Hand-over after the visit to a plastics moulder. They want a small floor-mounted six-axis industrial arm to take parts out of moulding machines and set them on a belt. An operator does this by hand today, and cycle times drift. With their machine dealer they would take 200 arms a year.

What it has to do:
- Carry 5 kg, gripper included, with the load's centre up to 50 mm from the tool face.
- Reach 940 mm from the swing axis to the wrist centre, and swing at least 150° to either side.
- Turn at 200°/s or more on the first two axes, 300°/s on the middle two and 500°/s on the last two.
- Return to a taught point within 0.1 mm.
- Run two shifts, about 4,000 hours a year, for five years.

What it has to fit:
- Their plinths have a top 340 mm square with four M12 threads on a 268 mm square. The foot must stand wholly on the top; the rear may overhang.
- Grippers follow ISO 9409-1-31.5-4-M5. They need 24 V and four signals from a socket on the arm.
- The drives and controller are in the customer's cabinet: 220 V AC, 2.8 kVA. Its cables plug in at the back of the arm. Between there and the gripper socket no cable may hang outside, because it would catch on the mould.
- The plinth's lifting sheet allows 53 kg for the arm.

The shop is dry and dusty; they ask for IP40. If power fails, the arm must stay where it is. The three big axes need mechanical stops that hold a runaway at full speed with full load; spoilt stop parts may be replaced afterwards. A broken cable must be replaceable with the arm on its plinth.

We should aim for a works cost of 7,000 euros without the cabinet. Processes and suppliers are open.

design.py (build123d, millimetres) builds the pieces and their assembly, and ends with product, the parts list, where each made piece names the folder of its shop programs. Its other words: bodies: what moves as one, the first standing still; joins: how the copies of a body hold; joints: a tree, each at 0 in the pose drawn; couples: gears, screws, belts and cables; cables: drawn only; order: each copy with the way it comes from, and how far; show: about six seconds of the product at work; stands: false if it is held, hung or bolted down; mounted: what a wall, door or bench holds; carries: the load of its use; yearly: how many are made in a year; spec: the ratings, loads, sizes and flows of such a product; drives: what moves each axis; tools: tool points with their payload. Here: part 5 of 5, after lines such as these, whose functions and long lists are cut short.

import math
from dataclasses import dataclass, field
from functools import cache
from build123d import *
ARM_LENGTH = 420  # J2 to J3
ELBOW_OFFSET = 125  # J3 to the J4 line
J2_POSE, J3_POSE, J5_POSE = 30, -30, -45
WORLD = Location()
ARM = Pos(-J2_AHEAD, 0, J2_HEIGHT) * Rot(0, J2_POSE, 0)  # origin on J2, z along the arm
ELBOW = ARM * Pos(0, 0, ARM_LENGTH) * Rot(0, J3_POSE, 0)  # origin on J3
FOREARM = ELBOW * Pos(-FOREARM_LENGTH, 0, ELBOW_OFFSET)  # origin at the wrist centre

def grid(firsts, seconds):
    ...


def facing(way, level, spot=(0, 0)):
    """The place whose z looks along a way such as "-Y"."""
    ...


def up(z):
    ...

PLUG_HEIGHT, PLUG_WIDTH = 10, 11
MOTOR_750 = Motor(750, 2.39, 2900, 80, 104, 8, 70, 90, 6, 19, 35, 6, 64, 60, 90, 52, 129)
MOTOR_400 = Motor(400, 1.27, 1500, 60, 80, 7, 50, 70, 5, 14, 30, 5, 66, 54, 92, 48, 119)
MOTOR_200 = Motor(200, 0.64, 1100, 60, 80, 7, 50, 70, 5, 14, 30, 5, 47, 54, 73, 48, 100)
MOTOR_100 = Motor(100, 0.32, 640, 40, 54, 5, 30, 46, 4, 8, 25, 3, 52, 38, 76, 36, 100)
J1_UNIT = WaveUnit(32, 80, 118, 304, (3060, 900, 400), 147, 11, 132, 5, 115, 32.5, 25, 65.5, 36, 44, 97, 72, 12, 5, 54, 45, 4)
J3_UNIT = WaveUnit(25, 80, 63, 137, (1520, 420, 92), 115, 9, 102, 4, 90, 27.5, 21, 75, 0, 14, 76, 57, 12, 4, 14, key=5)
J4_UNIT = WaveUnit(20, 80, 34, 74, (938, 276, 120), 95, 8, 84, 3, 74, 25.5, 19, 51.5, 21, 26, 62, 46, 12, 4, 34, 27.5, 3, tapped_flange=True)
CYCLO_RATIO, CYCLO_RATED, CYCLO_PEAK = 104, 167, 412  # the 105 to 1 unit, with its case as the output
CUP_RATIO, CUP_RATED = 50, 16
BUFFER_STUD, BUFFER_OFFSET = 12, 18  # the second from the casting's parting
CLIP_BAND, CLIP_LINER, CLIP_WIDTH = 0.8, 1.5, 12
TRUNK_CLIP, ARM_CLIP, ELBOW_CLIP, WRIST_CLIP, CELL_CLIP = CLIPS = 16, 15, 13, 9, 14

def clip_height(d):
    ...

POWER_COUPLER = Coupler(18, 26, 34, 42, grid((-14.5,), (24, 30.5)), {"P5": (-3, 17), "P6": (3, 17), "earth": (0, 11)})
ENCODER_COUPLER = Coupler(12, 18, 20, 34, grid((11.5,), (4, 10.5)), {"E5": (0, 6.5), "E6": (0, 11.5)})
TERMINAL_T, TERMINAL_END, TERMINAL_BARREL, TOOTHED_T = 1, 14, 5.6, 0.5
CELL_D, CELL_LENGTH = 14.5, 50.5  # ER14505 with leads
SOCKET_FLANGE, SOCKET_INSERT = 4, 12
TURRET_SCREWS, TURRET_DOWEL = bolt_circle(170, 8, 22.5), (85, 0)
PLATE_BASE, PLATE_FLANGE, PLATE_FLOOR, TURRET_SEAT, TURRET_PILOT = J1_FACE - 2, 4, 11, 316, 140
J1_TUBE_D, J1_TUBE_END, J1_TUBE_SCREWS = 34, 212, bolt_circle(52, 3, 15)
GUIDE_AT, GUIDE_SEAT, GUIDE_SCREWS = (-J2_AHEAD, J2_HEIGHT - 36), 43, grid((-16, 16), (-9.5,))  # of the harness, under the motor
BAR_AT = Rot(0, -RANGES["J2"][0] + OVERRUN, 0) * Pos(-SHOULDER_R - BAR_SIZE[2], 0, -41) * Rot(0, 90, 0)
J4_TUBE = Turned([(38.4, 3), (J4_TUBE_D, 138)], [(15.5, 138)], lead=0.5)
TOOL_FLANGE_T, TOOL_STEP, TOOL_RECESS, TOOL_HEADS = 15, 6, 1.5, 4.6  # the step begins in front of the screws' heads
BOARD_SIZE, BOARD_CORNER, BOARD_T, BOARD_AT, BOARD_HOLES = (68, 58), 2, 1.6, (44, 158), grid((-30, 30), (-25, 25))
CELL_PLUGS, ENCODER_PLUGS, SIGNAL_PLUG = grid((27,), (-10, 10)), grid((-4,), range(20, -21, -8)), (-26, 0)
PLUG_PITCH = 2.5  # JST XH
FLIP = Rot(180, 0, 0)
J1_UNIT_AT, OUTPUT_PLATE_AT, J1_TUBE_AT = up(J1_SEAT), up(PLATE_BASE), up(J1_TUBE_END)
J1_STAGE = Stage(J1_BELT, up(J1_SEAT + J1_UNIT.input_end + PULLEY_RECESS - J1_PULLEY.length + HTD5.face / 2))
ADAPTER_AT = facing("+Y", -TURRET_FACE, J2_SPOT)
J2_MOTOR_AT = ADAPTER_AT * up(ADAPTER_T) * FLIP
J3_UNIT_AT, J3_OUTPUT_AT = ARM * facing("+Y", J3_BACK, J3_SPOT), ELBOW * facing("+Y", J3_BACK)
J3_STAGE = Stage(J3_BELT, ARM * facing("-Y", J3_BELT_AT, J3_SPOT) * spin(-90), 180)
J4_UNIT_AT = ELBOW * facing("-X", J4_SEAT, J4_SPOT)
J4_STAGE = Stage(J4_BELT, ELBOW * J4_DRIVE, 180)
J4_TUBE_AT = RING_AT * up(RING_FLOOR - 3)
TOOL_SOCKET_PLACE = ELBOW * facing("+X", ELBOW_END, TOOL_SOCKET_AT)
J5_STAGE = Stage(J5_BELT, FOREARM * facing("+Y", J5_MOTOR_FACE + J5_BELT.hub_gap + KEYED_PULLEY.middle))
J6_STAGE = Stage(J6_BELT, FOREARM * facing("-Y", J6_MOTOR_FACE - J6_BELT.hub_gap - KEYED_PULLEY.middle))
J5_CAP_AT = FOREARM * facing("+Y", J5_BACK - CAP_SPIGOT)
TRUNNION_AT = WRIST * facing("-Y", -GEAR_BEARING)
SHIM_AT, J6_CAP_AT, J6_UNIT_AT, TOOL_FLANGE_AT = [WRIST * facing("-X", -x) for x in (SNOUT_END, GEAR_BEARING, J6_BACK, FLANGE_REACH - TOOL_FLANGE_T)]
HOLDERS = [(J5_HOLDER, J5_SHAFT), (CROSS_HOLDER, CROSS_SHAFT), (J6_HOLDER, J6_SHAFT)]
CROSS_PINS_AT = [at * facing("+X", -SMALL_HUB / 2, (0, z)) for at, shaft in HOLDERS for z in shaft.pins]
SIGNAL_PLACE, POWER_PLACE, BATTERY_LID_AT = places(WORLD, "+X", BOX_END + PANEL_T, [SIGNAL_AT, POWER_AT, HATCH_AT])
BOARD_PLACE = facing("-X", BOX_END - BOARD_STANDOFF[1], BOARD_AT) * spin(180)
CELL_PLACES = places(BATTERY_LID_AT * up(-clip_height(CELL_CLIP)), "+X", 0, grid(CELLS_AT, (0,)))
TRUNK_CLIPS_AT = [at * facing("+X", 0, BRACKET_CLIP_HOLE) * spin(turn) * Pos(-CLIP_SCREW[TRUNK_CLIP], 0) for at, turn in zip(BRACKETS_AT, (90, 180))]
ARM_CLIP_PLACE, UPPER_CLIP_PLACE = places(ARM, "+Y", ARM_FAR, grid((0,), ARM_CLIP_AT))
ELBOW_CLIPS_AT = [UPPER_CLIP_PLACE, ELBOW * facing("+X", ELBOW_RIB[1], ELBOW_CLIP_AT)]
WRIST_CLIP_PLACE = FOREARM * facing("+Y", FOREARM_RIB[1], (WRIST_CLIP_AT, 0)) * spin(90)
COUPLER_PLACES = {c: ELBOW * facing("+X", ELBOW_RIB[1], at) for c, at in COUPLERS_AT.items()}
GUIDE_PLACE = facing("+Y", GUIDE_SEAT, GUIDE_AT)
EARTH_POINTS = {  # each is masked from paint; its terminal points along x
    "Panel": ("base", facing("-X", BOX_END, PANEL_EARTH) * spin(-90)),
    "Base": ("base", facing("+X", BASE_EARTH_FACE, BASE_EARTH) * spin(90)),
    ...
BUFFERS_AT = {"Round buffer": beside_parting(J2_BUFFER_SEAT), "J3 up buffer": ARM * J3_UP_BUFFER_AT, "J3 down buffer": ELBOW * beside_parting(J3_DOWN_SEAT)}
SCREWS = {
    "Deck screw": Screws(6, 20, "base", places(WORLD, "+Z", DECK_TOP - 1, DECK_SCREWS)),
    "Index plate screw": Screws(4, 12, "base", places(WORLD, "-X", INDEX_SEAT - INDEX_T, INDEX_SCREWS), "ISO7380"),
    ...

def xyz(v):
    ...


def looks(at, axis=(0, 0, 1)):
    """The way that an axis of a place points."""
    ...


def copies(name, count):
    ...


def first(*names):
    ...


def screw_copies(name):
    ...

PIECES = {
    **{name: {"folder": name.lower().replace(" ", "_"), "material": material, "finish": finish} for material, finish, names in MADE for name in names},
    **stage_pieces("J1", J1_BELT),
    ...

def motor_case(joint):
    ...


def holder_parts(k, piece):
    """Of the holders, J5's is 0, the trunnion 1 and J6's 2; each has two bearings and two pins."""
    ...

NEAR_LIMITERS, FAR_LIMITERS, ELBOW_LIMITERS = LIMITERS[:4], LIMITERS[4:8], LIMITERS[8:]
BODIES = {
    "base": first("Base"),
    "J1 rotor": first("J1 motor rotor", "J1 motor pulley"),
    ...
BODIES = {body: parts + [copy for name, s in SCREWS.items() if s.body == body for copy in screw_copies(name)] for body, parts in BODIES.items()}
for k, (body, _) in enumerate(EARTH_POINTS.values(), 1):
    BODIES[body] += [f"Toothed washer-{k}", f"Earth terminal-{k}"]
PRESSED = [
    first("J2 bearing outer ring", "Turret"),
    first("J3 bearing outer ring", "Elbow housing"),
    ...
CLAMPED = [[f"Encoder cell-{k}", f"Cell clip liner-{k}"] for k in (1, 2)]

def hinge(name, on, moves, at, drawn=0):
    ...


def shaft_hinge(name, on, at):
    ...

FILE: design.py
JOINTS = [
    hinge("J1", "base", "turret", J1_UNIT_AT),
    hinge("J2", "turret", "upper arm", ARM * facing("+Y", 0), J2_POSE),
    hinge("J3", "upper arm", "elbow", ELBOW * facing("+Y", 0), J3_POSE),
    hinge("J4", "elbow", "forearm", J4_UNIT_AT),
    hinge("J5", "forearm", "wrist", FOREARM * facing("+Y", 0), J5_POSE),
    hinge("J6", "wrist", "flange", J6_UNIT_AT),
    shaft_hinge("J1 input", "base", J1_STAGE.belt),
    shaft_hinge("J1 rotor", "base", J1_STAGE.plate),
    shaft_hinge("J2 rotor", "turret", ADAPTER_AT),
    shaft_hinge("J3 input", "upper arm", J3_UNIT_AT),
    shaft_hinge("J3 rotor", "upper arm", J3_STAGE.plate * FLIP),
    shaft_hinge("J4 input", "elbow", J4_STAGE.belt),
    shaft_hinge("J4 rotor", "elbow", J4_STAGE.plate),
    shaft_hinge("J5 input", "forearm", J5_CAP_AT),
    shaft_hinge("J5 rotor", "forearm", J5_STAGE.plate),
    shaft_hinge("J6 input", "wrist", J6_CAP_AT),
    shaft_hinge("J6 cross shaft", "wrist", TRUNNION_AT),
    shaft_hinge("J6 rotor", "forearm", J6_STAGE.plate),
]


def reducer(joint, follower, ratio, fast, slow):
    return {"follows": follower, "drive": joint, "ratio": ratio, "between": first(fast, slow), "unit": True}


def belt(joint, driven):
    return {"follows": f"{joint} rotor", "drive": driven, "between": first(f"{joint} motor pulley", f"{joint} pulley"), "belt": f"{joint} belt-1"}


COUPLES = [
    *[reducer(j, f"{j} input", -u.ratio, f"{j} reducer input", f"{j} reducer output") for j, u in (("J1", J1_UNIT), ("J3", J3_UNIT), ("J4", J4_UNIT))],
    reducer("J2", "J2 rotor", -CYCLO_RATIO, "J2 input gear", "J2 reducer case"),
    *[reducer(j, f"{j} input", -CUP_RATIO, f"{j} wave generator", f"{j} reducer output") for j in ("J5", "J6")],
    {"follows": "J6 cross shaft", "drive": "J6 input", "ratio": -1, "between": ["Mitre gear-1", "Mitre gear-2"]},
    *[belt(j, f"{j} input") for j in ("J1", "J3", "J4", "J5")],
    belt("J6", "J6 cross shaft"),
]


def drive(joint, rated, peak, speed, **more):
    return {"joint": joint, "by": first(f"{joint} motor stator", f"{joint} motor rotor"), "rated": rated, "peak": peak, "speed": speed, "brake": True, **more}


# The reducers limit J1 to J4; in the wrist the motors do (0.32 N m x 50 x 70%, three times that at the peak).
DRIVES = [
    drive("J1", J1_UNIT.rated, J1_UNIT.peak, 237),
    drive("J2", CYCLO_RATED, CYCLO_PEAK, 267),
    drive("J3", J3_UNIT.rated, J3_UNIT.peak, 370),
    drive("J4", J4_UNIT.rated, J4_UNIT.peak, 337),
    drive("J5", 11, 33, 600),
    drive("J6", 10.5, 32, 588, **{"with": "J5"}),
]


# ---------------------------------------------------------------- order of assembly
def put(parts, way=None, travel=0):
    parts = parts if isinstance(parts, list) else [parts if parts[0] == "@" or parts[-1].isdigit() else f"{parts}-1"]
    return {"put": parts, **({"from": list(way), "travel": travel} if way else {})}


def against(way):
    return [0.0 - c for c in way]


def screw_in(name, travel=0):
    group = SCREWS[name]
    return put(screw_copies(name), looks(group.at[0]), travel or group.length + 10)


def group(name, *steps):
    return {"group": name, "steps": list(steps)}


def unit_parts(joint):
    return first(f"{joint} reducer housing", f"{joint} reducer output", f"{joint} reducer input")


def bearing_parts(joint):
    return first(f"{joint} bearing outer ring", f"{joint} bearing inner ring")


def motor_parts(joint):
    return motor_case(joint) + first(f"{joint} motor rotor")


def clip_parts(use, k):
    return [f"{use} clip band-{k}", f"{use} clip liner-{k}"]


def earth_steps(name, travel=20, path=None):
    k, way = list(EARTH_POINTS).index(name) + 1, looks(EARTH_POINTS[name][1])
    terminal = {"put": [f"Earth terminal-{k}"], "path": path} if path else put(f"Earth terminal-{k}", way, travel)
    return [put(f"Toothed washer-{k}", way, travel), terminal, screw_in(f"{name} earth screw", travel)]


def buffer_on(name):
    return put(name, looks(BUFFERS_AT[name]), 2 * BUFFER_STUD)


def motor_group(joint, stage, plate):
    way = looks(stage.plate)
    return group(f"{joint} motor", put(motor_parts(joint)), put(plate, way, 50), screw_in(f"{joint} motor screw"), put(f"{joint} motor pulley", way, 40), screw_in(f"{joint} set screw"))


def belt_on(joint):
    """A belt is slipped on with its motor slid in. J1's and J4's ring the harness: its ends, unplugged, pass through them."""
    return {"put": [f"{joint} belt-1"], "in_place": "threaded"}


def shaft_steps(k, shaft):
    """The shaft goes into the holder; each bearing is then pressed on by its inner ring, with the shaft's other end backed."""
    way = looks(HOLDERS[k][0])
    rings = list(zip(holder_parts(k, "Shaft bearing outer ring"), holder_parts(k, "Shaft bearing inner ring")))
    return [put(shaft, way, 100), put(list(rings[1]), way, 40), put(list(rings[0]), against(way), 40)]


def pin_in(k):
    return put(f"Cross pin-{k}", looks(CROSS_PINS_AT[k - 1]), 20)


ABOVE, BELOW, NEAR, FAR, FRONT, REAR = [0, 0, 1], [0, 0, -1], [0, -1, 0], [0, 1, 0], [-1, 0, 0], [1, 0, 0]
TOOL_WAY = looks(J6_UNIT_AT)
ORDER = [
    group("stop", put("Stop block"), put(copies("Stop dowel", 2), FRONT, 20)),
    group(
        "deck",
        put("Band"),
        put(unit_parts("J1"), ABOVE, 100),
        screw_in("J1 flange screw"),
        put("J1 pulley", BELOW, 20),
        screw_in("J1 pulley screw"),
        put(copies("Motor standoff", 4), BELOW, 50),
        put("Index plate", FRONT, 20),
        screw_in("Index plate screw"),
        put("@stop", REAR, 20),
        screw_in("Stop block screw"),
    ),
    group(
        "turret plate",
        put("Output plate"),
        put("Dowel pin-2", ABOVE, 20),
        put("J1 cable tube", ABOVE, 120),
        screw_in("J1 tube screw"),
        put("Harness bracket-2", ABOVE, 20),
        screw_in("Turret bracket screw"),
    ),
    group("stop pin", put("Front lug"), put(["Lug dowel-1", "Lug dowel-2"], REAR, 20), put("Stop sleeve", BELOW, 40)),
    group("mastering lug", put("Rear lug"), put(["Lug dowel-3", "Lug dowel-4"], FRONT, 20)),
    group(
        "shoulder",
        put("Turret"),
        put("Dowel pin-3", NEAR, 30),
        put("J2 adapter", NEAR, 40),
        screw_in("Adapter screw"),
        put("J2 shaft seal", NEAR, 30),
        put(bearing_parts("J2"), FAR, 30),
        put("@stop pin", FRONT, 30),
        screw_in("Front lug screw"),
        put("@mastering lug", REAR, 30),
        screw_in("Rear lug screw"),
        buffer_on("Round buffer"),
    ),
    put("Base"),
    put("Dowel pin-1", ABOVE, 20),
    put("@deck", ABOVE, 80),
    screw_in("Deck screw", 80),
    put("@turret plate", ABOVE, 130),
    screw_in("J1 output screw"),
    put("@shoulder", ABOVE, 130),
    screw_in("Turret screw", 340),
    put(copies("Blanking plug", len(TURRET_SCREWS)), BELOW, 20),
    motor_group("J1", J1_STAGE, "J1 motor plate"),
    {"put": ["@J1 motor"], "path": [[0, 0, -60], [-30, 0, 0], [0, 0, -220]]},
    belt_on("J1"),
    screw_in("J1 plate screw", 240),
    group("arm", put("Upper arm"), put("Bar buffer", looks(ARM * BAR_AT), 40), screw_in("Bar buffer screw", 60), buffer_on("J3 up buffer")),
    put("@arm", looks(ARM), 220),
    group("J2 reducer", put(first("J2 reducer case", "J2 reducer carrier")), put("J2 O-ring", FAR, 20), put("Lid O-ring", NEAR, 30)),
    put("@J2 reducer", NEAR, 100),
    screw_in("J2 carrier bolt", 160),
    put("J2 lid", NEAR, 40),
    screw_in("J2 case screw"),
    put("Grease nipple", NEAR, 20),
    put("Seal washer", REAR, 20),
    screw_in("J2 grease plug"),
    group("J2 motor", put(motor_parts("J2")), put("J2 input gear", NEAR, 50), screw_in("J2 gear bolt")),
    put("@J2 motor", FAR, 280),
    screw_in("J2 motor screw", 220),
    put("J2 guide", FAR, 60),
    screw_in("Guide screw", 60),
    put("J2 sleeve", FAR, 70),
    screw_in("J2 sleeve screw"),
    group("elbow", put("Elbow housing"), put(bearing_parts("J3"), FAR, 60), put("J4 shaft seal", FRONT, 20), buffer_on("J3 down buffer")),
    put("@elbow", looks(ARM), 220),
    put(unit_parts("J3"), NEAR, 100),
    screw_in("J3 flange screw", 60),
    screw_in("J3 output screw", 180),
    put("J3 sleeve", FAR, 70),
    screw_in("J3 sleeve screw"),
    put("J3 pulley", NEAR, 30),
    screw_in("J3 shaft set screw"),
    motor_group("J3", J3_STAGE, "J3 motor plate"),
    put("@J3 motor", NEAR, 160),
    belt_on("J3"),
    screw_in("J3 plate screw"),
    group("J4 pulley", put("J4 pulley"), put(bearing_parts("J4"), FRONT, 70)),
    group(
        "forearm",
        put(unit_parts("J4")),
        put("@J4 pulley", REAR, 20),
        screw_in("J4 pulley screw", 90),
        put("J4 ring", FRONT, 30),
        screw_in("J4 output screw"),
        put("J4 cable tube", FRONT, 160),
        screw_in("J4 tube screw"),
        put("Dowel pin-4", FRONT, 20),
        put("Forearm", FRONT, 30),
        screw_in("Neck screw"),
    ),
    put("@forearm", FRONT, 160),
    screw_in("J4 flange screw", 210),
    motor_group("J4", J4_STAGE, "J4 motor plate"),
    {"put": ["@J4 motor"], "path": [[0, -2, 0], [130, 0, 0]]},
    belt_on("J4"),
    screw_in("J4 plate screw", 130),
    put("Wrist body", FRONT, 120),
    put(first("J5 reducer housing", "J5 reducer output"), FAR, 100),
    screw_in("J5 output screw", 130),
    group("J5 input", put("J5 cap"), put("Wrist shaft seal-1", FAR, 20), *shaft_steps(0, "J5 shaft"), put("J5 wave generator", NEAR, 30), pin_in(1), put("Cap O-ring-1", NEAR, 30)),
    put("@J5 input", FAR, 80),
    screw_in("J5 flange screw"),
    group(
        "J6 input",
        put("J6 cap"),
        *shaft_steps(2, "J6 shaft"),
        put("Mitre gear-2", against(TOOL_WAY), 30),
        pin_in(5),
        put("J6 wave generator", TOOL_WAY, 30),
        pin_in(6),
        put("Cap O-ring-2", TOOL_WAY, 30),
        put("Shim ring", against(TOOL_WAY), 60),
        put("Snout O-ring", against(TOOL_WAY), 50),
    ),
    put("@J6 input", TOOL_WAY, 80),
    screw_in("J6 cap screw"),
    group(
        "trunnion",
        put("Trunnion"),
        put(bearing_parts("J5"), FAR, 50),
        put("Wrist shaft seal-2", NEAR, 40),
        *shaft_steps(1, "Cross shaft"),
        put("Mitre gear-1", FAR, 30),
        pin_in(3),
        put("Trunnion O-ring", FAR, 40),
    ),
    put("@trunnion", NEAR, 120),
    screw_in("Trunnion screw"),
    screw_in("Wrist grease plug"),
    put(first("J6 reducer housing", "J6 reducer output"), TOOL_WAY, 50),
    screw_in("J6 flange screw", 50),
    put("Tool flange", TOOL_WAY, 20),
    screw_in("Tool flange screw", 25),
    put("J5 pulley", FAR, 40),
    pin_in(2),
    motor_group("J5", J5_STAGE, "Wrist motor plate-1"),
    put("@J5 motor", FAR, 150),
    belt_on("J5"),
    screw_in("J5 plate screw"),
    put("J6 pulley", NEAR, 40),
    pin_in(4),
    motor_group("J6", J6_STAGE, "Wrist motor plate-2"),
    put("@J6 motor", NEAR, 170),
    belt_on("J6"),
    screw_in("J6 plate screw"),
    put(clip_parts("Trunk", 2), FAR, 190),
    screw_in("Turret clip screw", 190),
    *earth_steps("Turret", 30),
    put(clip_parts("Arm", 1), FAR, 40),
    put(clip_parts("Elbow", 1), FAR, 40),
    screw_in("Arm clip screw"),
    *earth_steps("Arm"),
    {"put": clip_parts("Elbow", 2), "path": [[5, 0, 0], [0, 0, 35], [80, 0, 0]]},
    screw_in("Elbow clip screw", 80),
    *earth_steps("Elbow", 80, [[5, 0, 0], [0, 0, 15], [80, 0, 0]]),
    put(first("Coupler socket", "Encoder coupler socket"), REAR, 80),
    screw_in("Coupler screw", 80),
    {"put": first("Coupler plug", "Encoder coupler plug"), "path": [[0, 0, 8], [80, 0, 0]]},
    put(clip_parts("Wrist", 1), FAR, 90),
    screw_in("Wrist clip screw", 90),
    *earth_steps("Forearm", 90),
    *earth_steps("Base", 40),
    group("floor", put("Bottom plate"), put("Harness bracket-1", ABOVE, 20), screw_in("Base bracket screw"), put(copies("Clip nut", 2), ABOVE, 30)),
    put("@floor", BELOW, 100),
    screw_in("Bottom plate screw"),
    put(clip_parts("Trunk", 1), REAR, 200),
    screw_in("Base clip screw", 200),
    group(
        "panel",
        put("Connector plate"),
        put(first("Signal socket", "Power socket"), REAR, 30),
        screw_in("Base socket screw"),
        put(copies("Board standoff", 4), FRONT, 20),
        put("Battery board", FRONT, 20),
        screw_in("Board screw"),
        *earth_steps("Panel"),
    ),
    put("@panel", REAR, 50),
    screw_in("Connector plate screw"),
    group("cells", put("Battery lid"), *[put(clip_parts("Cell", k), FRONT, 30) for k in (1, 2)], put(copies("Encoder cell", 2), NEAR, 70), screw_in("Cell clip screw")),
    put("@cells", REAR, 30),
    screw_in("Battery lid screw"),
    group("near gasket", put("Near forearm gasket"), put(NEAR_LIMITERS, NEAR, 5)),
    put("@near gasket", NEAR, 40),
    put("Near forearm cover", NEAR, 100),
    screw_in("Near forearm cover screw"),
    group("far gasket", put("Far forearm gasket"), put(FAR_LIMITERS, FAR, 5)),
    put("@far gasket", FAR, 40),
    put("Far forearm cover", FAR, 100),
    screw_in("Far forearm cover screw"),
    group("elbow cover", put("Elbow cover"), put("Tool socket", REAR, 30), screw_in("Tool socket screw")),
    group("rear gasket", put("Elbow gasket"), put(ELBOW_LIMITERS, REAR, 5)),
    put("@rear gasket", REAR, 50),
    put("@elbow cover", REAR, 60),
    screw_in("Elbow cover screw"),
    put("Turret cover", FAR, 20),
    screw_in("Turret cover screw"),
    put("Arm cover-1", NEAR, 60),
    screw_in("Near arm cover screw"),
    put("Arm cover-2", FAR, 80),
    screw_in("Far arm cover screw"),
    *[put(first(f"{use} plug", f"{use} bend relief"), REAR, 40) for use in ("Tool", "Signal", "Power")],
]

# ---------------------------------------------------------------- harness
# The cabinet (220 V AC, 2.8 kVA) holds the breaker, the drives and the fuses of the 24 V and 5 V rails.
# Its two-channel stop chain cuts the drives and drops the brakes. Supply, with one conductor to a pole:
#   power socket, 36 of 42 poles: for each motor three phases of its drive (220 V), its earth, and 24 V and return for its brake
#   signal socket, 20 of 24 poles: 5 V 0.6 A, 0 V and six serial pairs to the board; 24 V 1 A, 0 V and four signals to the tool socket
#   battery board: a plug for each encoder, with 5 V, its serial pair, its screen, and 3.6 V from two cells, each through a fuse, resistor and diode
#   J1, J2   750 W   4.2 A, 9.3 A peak  0.75 mm2, 6 across   brake 0.45 A   (limited to the reducers' peak torque)
#   J3       400 W   2.6 A, 8 A peak    0.5 mm2, 5 across    brake 0.35 A
#   J4       200 W   1.5 A, 4.6 A peak  0.5 mm2, 5 across    brake 0.35 A
#   J5, J6   100 W   0.9 A, 2.8 A peak  0.25 mm2, 4 across   brake 0.3 A
# The leads are robot cable with thin ETFE cores (1.5, 1.25 and 1 across) and a polyurethane sheath, for 360 degrees of twist a metre.
# Each encoder lead, and the signal lead, is of twisted pairs in a braided screen under a 300 V sheath. The screens run unbroken from the motors' plugs
# through the encoder coupler's shell to the board, and are earthed there by its standoffs and at the signal socket's earth contact.
# J1 twists 700 mm of them between two clips, and J4 610 between the couplers and the wrist clip; both runs have a loop.
# An earth wire of 2.5 mm2 goes from the power socket to each link in turn; the covers are earthed by their screws, and the wrist holds nothing live.
# The harness is laid, and changed, with the robot bolted down: its clips are screwed on through the base's rear window, the turret's hatch and the covers,
# and its leads are threaded before their contacts go into the plugs.
# The wrist's power and encoder leads part at two couplers. The connector plate comes out 120 mm with all leads on it, and the cells on their lid.
POWER_LEAD, ENCODER_LEAD, TOOL_LEAD, SIGNAL_LEAD, EARTH_WIRE, WIRE = {"J1": 6, "J2": 6, "J3": 5, "J4": 5, "J5": 4, "J6": 4}, 4, 5, 5, 3, 1.2
# Where each lead lies in a bundle; P is a motor's power lead, E its encoder lead
J1_LAY = {"P1": (2, 0), "E1": (-3, 0)}
TRUNK_LAY = {
    **{"P2": (-3.3, -4.6), "P3": (5.9, -1.6), "P4": (-1.2, 6), "P5": (-5.3, 4.1), "P6": (-6.6, -0.2), "tool": (-2.2, 0.8)},
    **{"E2": (2.3, 1.3), "E3": (6, 2.9), "E4": (1.3, -6.5), "E5": (1.3, -2.5), "E6": (3.3, 5.8), "earth": (4.7, -5.4)},
}
ARM_LAY = {
    **{"P3": (5.1, -1.7), "P4": (-2.2, 4.9), "P5": (-5.6, 1.9), "P6": (-5.5, -2.1), "tool": (1, 1.1)},
    **{"E3": (5.2, 2.8), "E4": (-2.9, -5.1), "E5": (0.6, -3.3), "E6": (2.2, 5.5), "earth": (3.5, -5.4)},
}
ELBOW_LAY = {"P4": (-1.3, 4.2), "P5": (-4.7, 1.2), "P6": (-4, -2.7), "tool": (4.3, -0.7), "E4": (-0.6, -4.8), "E5": (-0.3, -0.8), "E6": (3.2, 3.6), "earth": (2.9, -4.5)}
WRIST_LAY = {"P5": (-2.6, 1.8), "P6": (-2.2, -2.2), "E5": (3.1, -0.6), "E6": (1.2, 2.9), "earth": (1, -3.5)}
LOOP_Y, LOOP_R, IN_CLIP = 111, 25, CLIP_WIDTH / 2 + 2


def via(body, frame, spot, way):
    return body, (frame * Pos(spot)).position, Vector(looks(frame, way)).normalized()


def vias(body, frame, *points):
    return [via(body, frame, spot, way) for spot, way in points]


def bend(body, frame, corner, r, into, out):
    """A quarter turn of radius r round a corner."""
    corner, into, out = Vector(corner), Vector(into), Vector(out)
    middle = corner + (out - into) * r * (1 - math.sqrt(0.5))
    return vias(body, frame, (corner - into * r, into), (middle, into + out), (corner + out * r, out))


def through_clip(body, place, d, s):
    return [via(body, place, (0, s * y, clip_height(d)), (0, s, 0)) for y in (-IN_CLIP, IN_CLIP)]


TRUNK = {  # the bundle's middle, stretch by stretch
    "panel": (TRUNK_LAY, vias("base", WORLD, ((152, 0, 66), (-0.5, -0.8, -0.3)))),
    "base": (
        TRUNK_LAY,
        [
            *vias("base", WORLD, ((92, -62, 42), (-1, 0, -0.25)), ((44, -15, 40), (-0.2, 1, 0.3))),
            *through_clip("base", TRUNK_CLIPS_AT[0], TRUNK_CLIP, -1),
            *vias("base", WORLD, ((2, 110, 58), (-1, 0, -0.2)), ((-70, 80, 42), (-1, -0.8, -0.1)), ((-112, 0, 38), (0, -1, 0.05)), ((-70, -86, 50), (1, -0.5, 0.15)), ((2, -82, 72), (0.6, 0.7, 0.5))),
            *vias("base", WORLD, ((10, -28, 122), (-0.15, 0.7, 1)), ((0, 0, J1_TUBE_END - 20), ABOVE)),
            via("turret", WORLD, (0, 0, TURRET_SEAT - 4), ABOVE),
            *through_clip("turret", TRUNK_CLIPS_AT[1], TRUNK_CLIP, -1),
        ],
    ),
    "shoulder": (
        ARM_LAY,
        [
            *bend("turret", GUIDE_PLACE, (0, 0, -13), LOOP_R, NEAR, ABOVE),
            *bend("turret", GUIDE_PLACE, (0, 0, LOOP_Y - GUIDE_SEAT), LOOP_R, ABOVE, NEAR),
            via("upper arm", ARM, (0, LOOP_Y - 2, 70), (0, -0.15, 1)),
            *through_clip("upper arm", ARM_CLIP_PLACE, ARM_CLIP, -1),
        ],
    ),
    "arm": (
        ELBOW_LAY,
        [
            *through_clip("upper arm", UPPER_CLIP_PLACE, ELBOW_CLIP, -1),
            *bend("upper arm", ARM, (0, LOOP_Y, ARM_LENGTH), LOOP_R, ABOVE, NEAR),
            *vias("elbow", ELBOW, ((0, 5, -8), NEAR), ((26, -27, 11), (1, 0, 1))),
        ],
    ),
    "elbow": (ELBOW_LAY, through_clip("elbow", ELBOW_CLIPS_AT[1], ELBOW_CLIP, 1)),
    "wrist": (
        WRIST_LAY,
        [
            *vias("elbow", ELBOW * up(ELBOW_OFFSET), ((78, -22, 41), REAR), ((103, -20, 41), REAR), ((124, -17, 20), BELOW), ((103, -14, -1), FRONT), ((62, -1, 0), (-1, 0.1, 0))),
            *vias("forearm", J4_TUBE_AT, ((0, 0, J4_TUBE.length), BELOW), ((0, 0, 0), BELOW)),
            *vias("forearm", FOREARM, ((296, 0, 20), (-0.15, 0, 1)), ((291, -21, 41), (-0.1, -1, 0)), ((287, -44, 3), (-0.1, 0, -1)), ((282, -15, -45), (-0.1, 1, 0)), ((277, 11, -20), (-0.1, 0, 1))),
            *through_clip("forearm", WRIST_CLIP_PLACE, WRIST_CLIP, 1),
        ],
    ),
}
J1_LOOP = vias("base", WORLD, ((167, -3, 109), (-0.1, -1, 0.2)), ((152, -54, 114), (-0.1, -1, 0.4)), ((147, -77, 152), (0, 0.1, 1)), ((162, -52, 187), (0.6, 1, 0.2)), ((177, -13, 160), (-0.2, 0.4, -1)))


def laid(lead, stretches, first=None, last=None):
    """Follows a bundle's middle, from one stretch to another, at an offset that turns with each bend."""
    names, points = list(stretches), []
    wanted = names[names.index(first or names[0]) : names.index(last or names[-1]) + 1]
    before = stretches[names[0]][1][0][2]
    sideways = before.cross(Vector(BELOW)).normalized()
    for name, (lay, route) in stretches.items():
        for body, spot, way in route:
            if before.cross(way).length > 1e-6:
                sideways = sideways.rotate(Axis((0, 0, 0), before.cross(way)), before.get_angle(way))
            before = way
            if name in wanted:
                points.append((body, spot + sideways * lay[lead][0] + sideways.cross(way) * lay[lead][1], way))
    return points


def backward(route):
    return [(body, spot, -way) for body, spot, way in route[::-1]]


def from_socket(place, spot, body="base"):
    return [via(body, place, (*spot, -SOCKET_INSERT), BELOW)]


def coupled(lead):
    """A wrist lead's two lengths: from the elbow's clip into its coupler, and from there on to the forearm."""
    c = POWER_COUPLER if lead in POWER_COUPLER.lay else ENCODER_COUPLER
    into, out = [via("elbow", COUPLER_PLACES[c], (c.lay[lead][0], y, c.lay[lead][1]), FAR) for y in (0, c.length)]
    return laid(lead, TRUNK, "elbow", "elbow") + [into], [out] + laid(lead, TRUNK, "wrist")

def from_board(spot, r=0):
    """Out of a plug, and then down round a radius."""
    rise = [via("base", BOARD_PLACE, (*spot, BOARD_T), ABOVE)]
    return rise + (bend("base", BOARD_PLACE, (*spot, BOARD_T + PLUG_HEIGHT + r), r, ABOVE, (0.6, -0.8, 0)) if r else [])


MOTORS = {
    "J1": ("base", MOTOR_750, J1_STAGE.motor),
    "J2": ("turret", MOTOR_750, J2_MOTOR_AT),
    "J3": ("upper arm", MOTOR_400, J3_STAGE.motor),
    "J4": ("elbow", MOTOR_200, J4_STAGE.motor),
    "J5": ("forearm", MOTOR_100, J5_STAGE.motor),
    "J6": ("forearm", MOTOR_100, J6_STAGE.motor),
}
POWER_POLES = grid((-7, 7), (18, 0, -18))


def motor_leads(joint, k):
    """The power lead (k = 0) from its socket, or the encoder lead (k = 1) from the board, to its plug; the wrist's are in two lengths."""
    (body, motor, place), n, lead = MOTORS[joint], list(MOTORS).index(joint), "PE"[k] + joint[1]
    plug = place * Pos(motor.plug(k))  # the lead comes in along its -x
    end = [via(body, plug, (0, 0, 0), FRONT)]
    start = from_board(ENCODER_PLUGS[-1 - n], 18 + 4 * n) if k else from_socket(POWER_PLACE, POWER_POLES[n])

    def turn_in(r, way):
        return bend(body, plug, (r, 0, 0), r, way, FRONT)[:2]

    if joint == "J1":
        return [start + laid(lead, {"loop": (J1_LAY, J1_LOOP)}) + [via(body, plug, (20, 0, 0), FRONT)] + end]
    if joint == "J2":
        return [start + laid(lead, TRUNK, last="base") + turn_in(21 + 7 * k, FAR) + end]
    if joint == "J3":
        return [start + laid(lead, TRUNK, last="shoulder") + [via(body, plug, (-15, 0, -90), (0.8, 0, 1)), *turn_in(22, ABOVE)] + end]
    if joint == "J4":
        return [start + laid(lead, TRUNK, last="elbow") + [via(body, ELBOW, (62 - 4 * k, 2 * k - 8, 98 + 2 * k), (1, 1, 0.3))] + end]
    round_j6 = [via(body, plug, (x, 19 * (2 * k - 1), 0), FRONT) for x in (58, 36)] * (joint == "J5")
    before, after = coupled(lead)
    return [start + laid(lead, TRUNK, last="arm") + before, after + round_j6 + end]


def cell_lead(k, pole):
    cell, plug = CELL_PLACES[k] * Pos(pole, 0, -CELL_LENGTH / 2), from_board((CELL_PLUGS[k][0] + pole * PLUG_PITCH / 2, CELL_PLUGS[k][1]))
    z = cell.position.Z + pole
    return [via("base", cell, (0, 0, 0), BELOW), *vias("base", WORLD, ((194, -72, z), FRONT), ((182, -50, z), FAR), ((181, 5, z), FAR)), *backward(plug)]


def earthed(name, *points):
    """The wire that leaves an earth terminal, and goes on through points of the terminal's own place."""
    body, place = EARTH_POINTS[name]
    return vias(body, place * Pos(TERMINAL_END, 0, TOOTHED_T + TERMINAL_BARREL / 2), ((0, 0, 0), REAR), *points)


EARTH_WIRES = [
    from_socket(POWER_PLACE, (-12, 8)) + backward(earthed("Panel", ((26, 12, 20), (0.3, 1, 0.2)))),
    earthed("Panel", ((18, 0, 20), ABOVE), ((-4, -4, 46), (-1, -0.2, 0)), ((-26, -20, 46), NEAR), ((-2, -36, 38), (1, -0.1, -0.3))) + backward(earthed("Base", ((18, -14, -4), (0, -1, -0.3)))),
    earthed("Base", ((16, 0, -16), BELOW)) + laid("earth", TRUNK, "base", "base") + backward(earthed("Turret", ((24, 6, -16), (0.3, 0.2, -1)), ((36, 30, -110), (0.1, 0, -1)))),
    earthed("Turret", ((40, 2, -20), (1, 0.3, -1))) + laid("earth", TRUNK, "shoulder", "shoulder") + backward(earthed("Arm")),
    earthed("Arm", ((15, -13, 4), (0.1, -1, 0.3))) + laid("earth", TRUNK, "arm", "arm") + backward(earthed("Elbow")),
    earthed("Elbow", ((14, 0, 0), REAR), ((27, -13, 1), NEAR)) + coupled("earth")[0],
    coupled("earth")[1] + backward(earthed("Forearm", ((14, 15, 3), FAR))),
]
TOOL_ROUTE = from_socket(SIGNAL_PLACE, (0, -10)) + laid("tool", TRUNK, "base", "elbow") + [via("elbow", ELBOW, (58, 2, 112), (1, 0.2, 0.8))] + backward(from_socket(TOOL_SOCKET_PLACE, (0, 0), "elbow"))
SIGNAL_ROUTE = from_board(SIGNAL_PLUG, 18) + vias("base", WORLD, ((178, 20, 118), (0, -1, -0.2)), ((179, -20, 104), (0.4, -1, -0.2))) + backward(from_socket(SIGNAL_PLACE, (0, 10)))


def cable(d, colour, route):
    return {"d": d, "finish": f"{colour} rubber", "through": [[body, xyz(spot), xyz(way)] for body, spot, way in route]}


CABLES = [
    *[cable(d, "orange", route) for joint, d in POWER_LEAD.items() for route in motor_leads(joint, 0)],
    *[cable(ENCODER_LEAD, "green", route) for joint in POWER_LEAD for route in motor_leads(joint, 1)],
    cable(TOOL_LEAD, "grey", TOOL_ROUTE),
    cable(SIGNAL_LEAD, "green", SIGNAL_ROUTE),
    *[cable(WIRE, colour, cell_lead(k, pole)) for k in range(2) for pole, colour in ((-1, "red"), (1, "black"))],
    *[cable(EARTH_WIRE, "yellow", route) for route in EARTH_WIRES],
]

product = {
    "name": "Six-axis industrial arm, 5 kg, 940 mm",
    "yearly": 200,
    "pieces": PIECES,
    "bodies": BODIES,
    "joins": [[*pair, how] for how, pairs in (("press", PRESSED), ("clamp", CLAMPED)) for pair in pairs],
    "joints": JOINTS,
    "couples": COUPLES,
    "drives": DRIVES,
    "tools": [{"on": "Tool flange-1", "at": xyz((TOOL_FLANGE_AT * up(TOOL_FLANGE_T)).position), "payload_kg": 5}],  # with its centre up to 50 from the flange
    "cables": CABLES,
    "order": ORDER,
    "show": [
        {"move": {"J1": -60, "J2": -65, "J3": 45, "J5": -25}, "seconds": 1.3},
        {"move": {"J2": -80, "J3": 45, "J5": -10, "J6": 90}, "seconds": 0.7},
        {"move": {"J2": -35, "J3": 30, "J5": -40}, "seconds": 0.7},
        {"move": {"J1": 115, "J4": 180, "J5": 90, "J6": -270}, "seconds": 1.6},
        {"move": {"J2": -75, "J3": 40, "J5": 100}, "seconds": 0.7},
        {"move": {"J1": 0, "J2": 0, "J3": 0, "J4": 0, "J5": 0, "J6": 0}, "seconds": 1.5},
    ],
    "carries": [{"on": ["Tool flange-1"], "newtons": 50}],
    "stands": False,
    "mounted": ["Base-1"],
    "spec": {"grams": 53000, "volts": 220, "ip": 40, "mates": [["Tool flange-1", "PCD 31.5"]]},
}
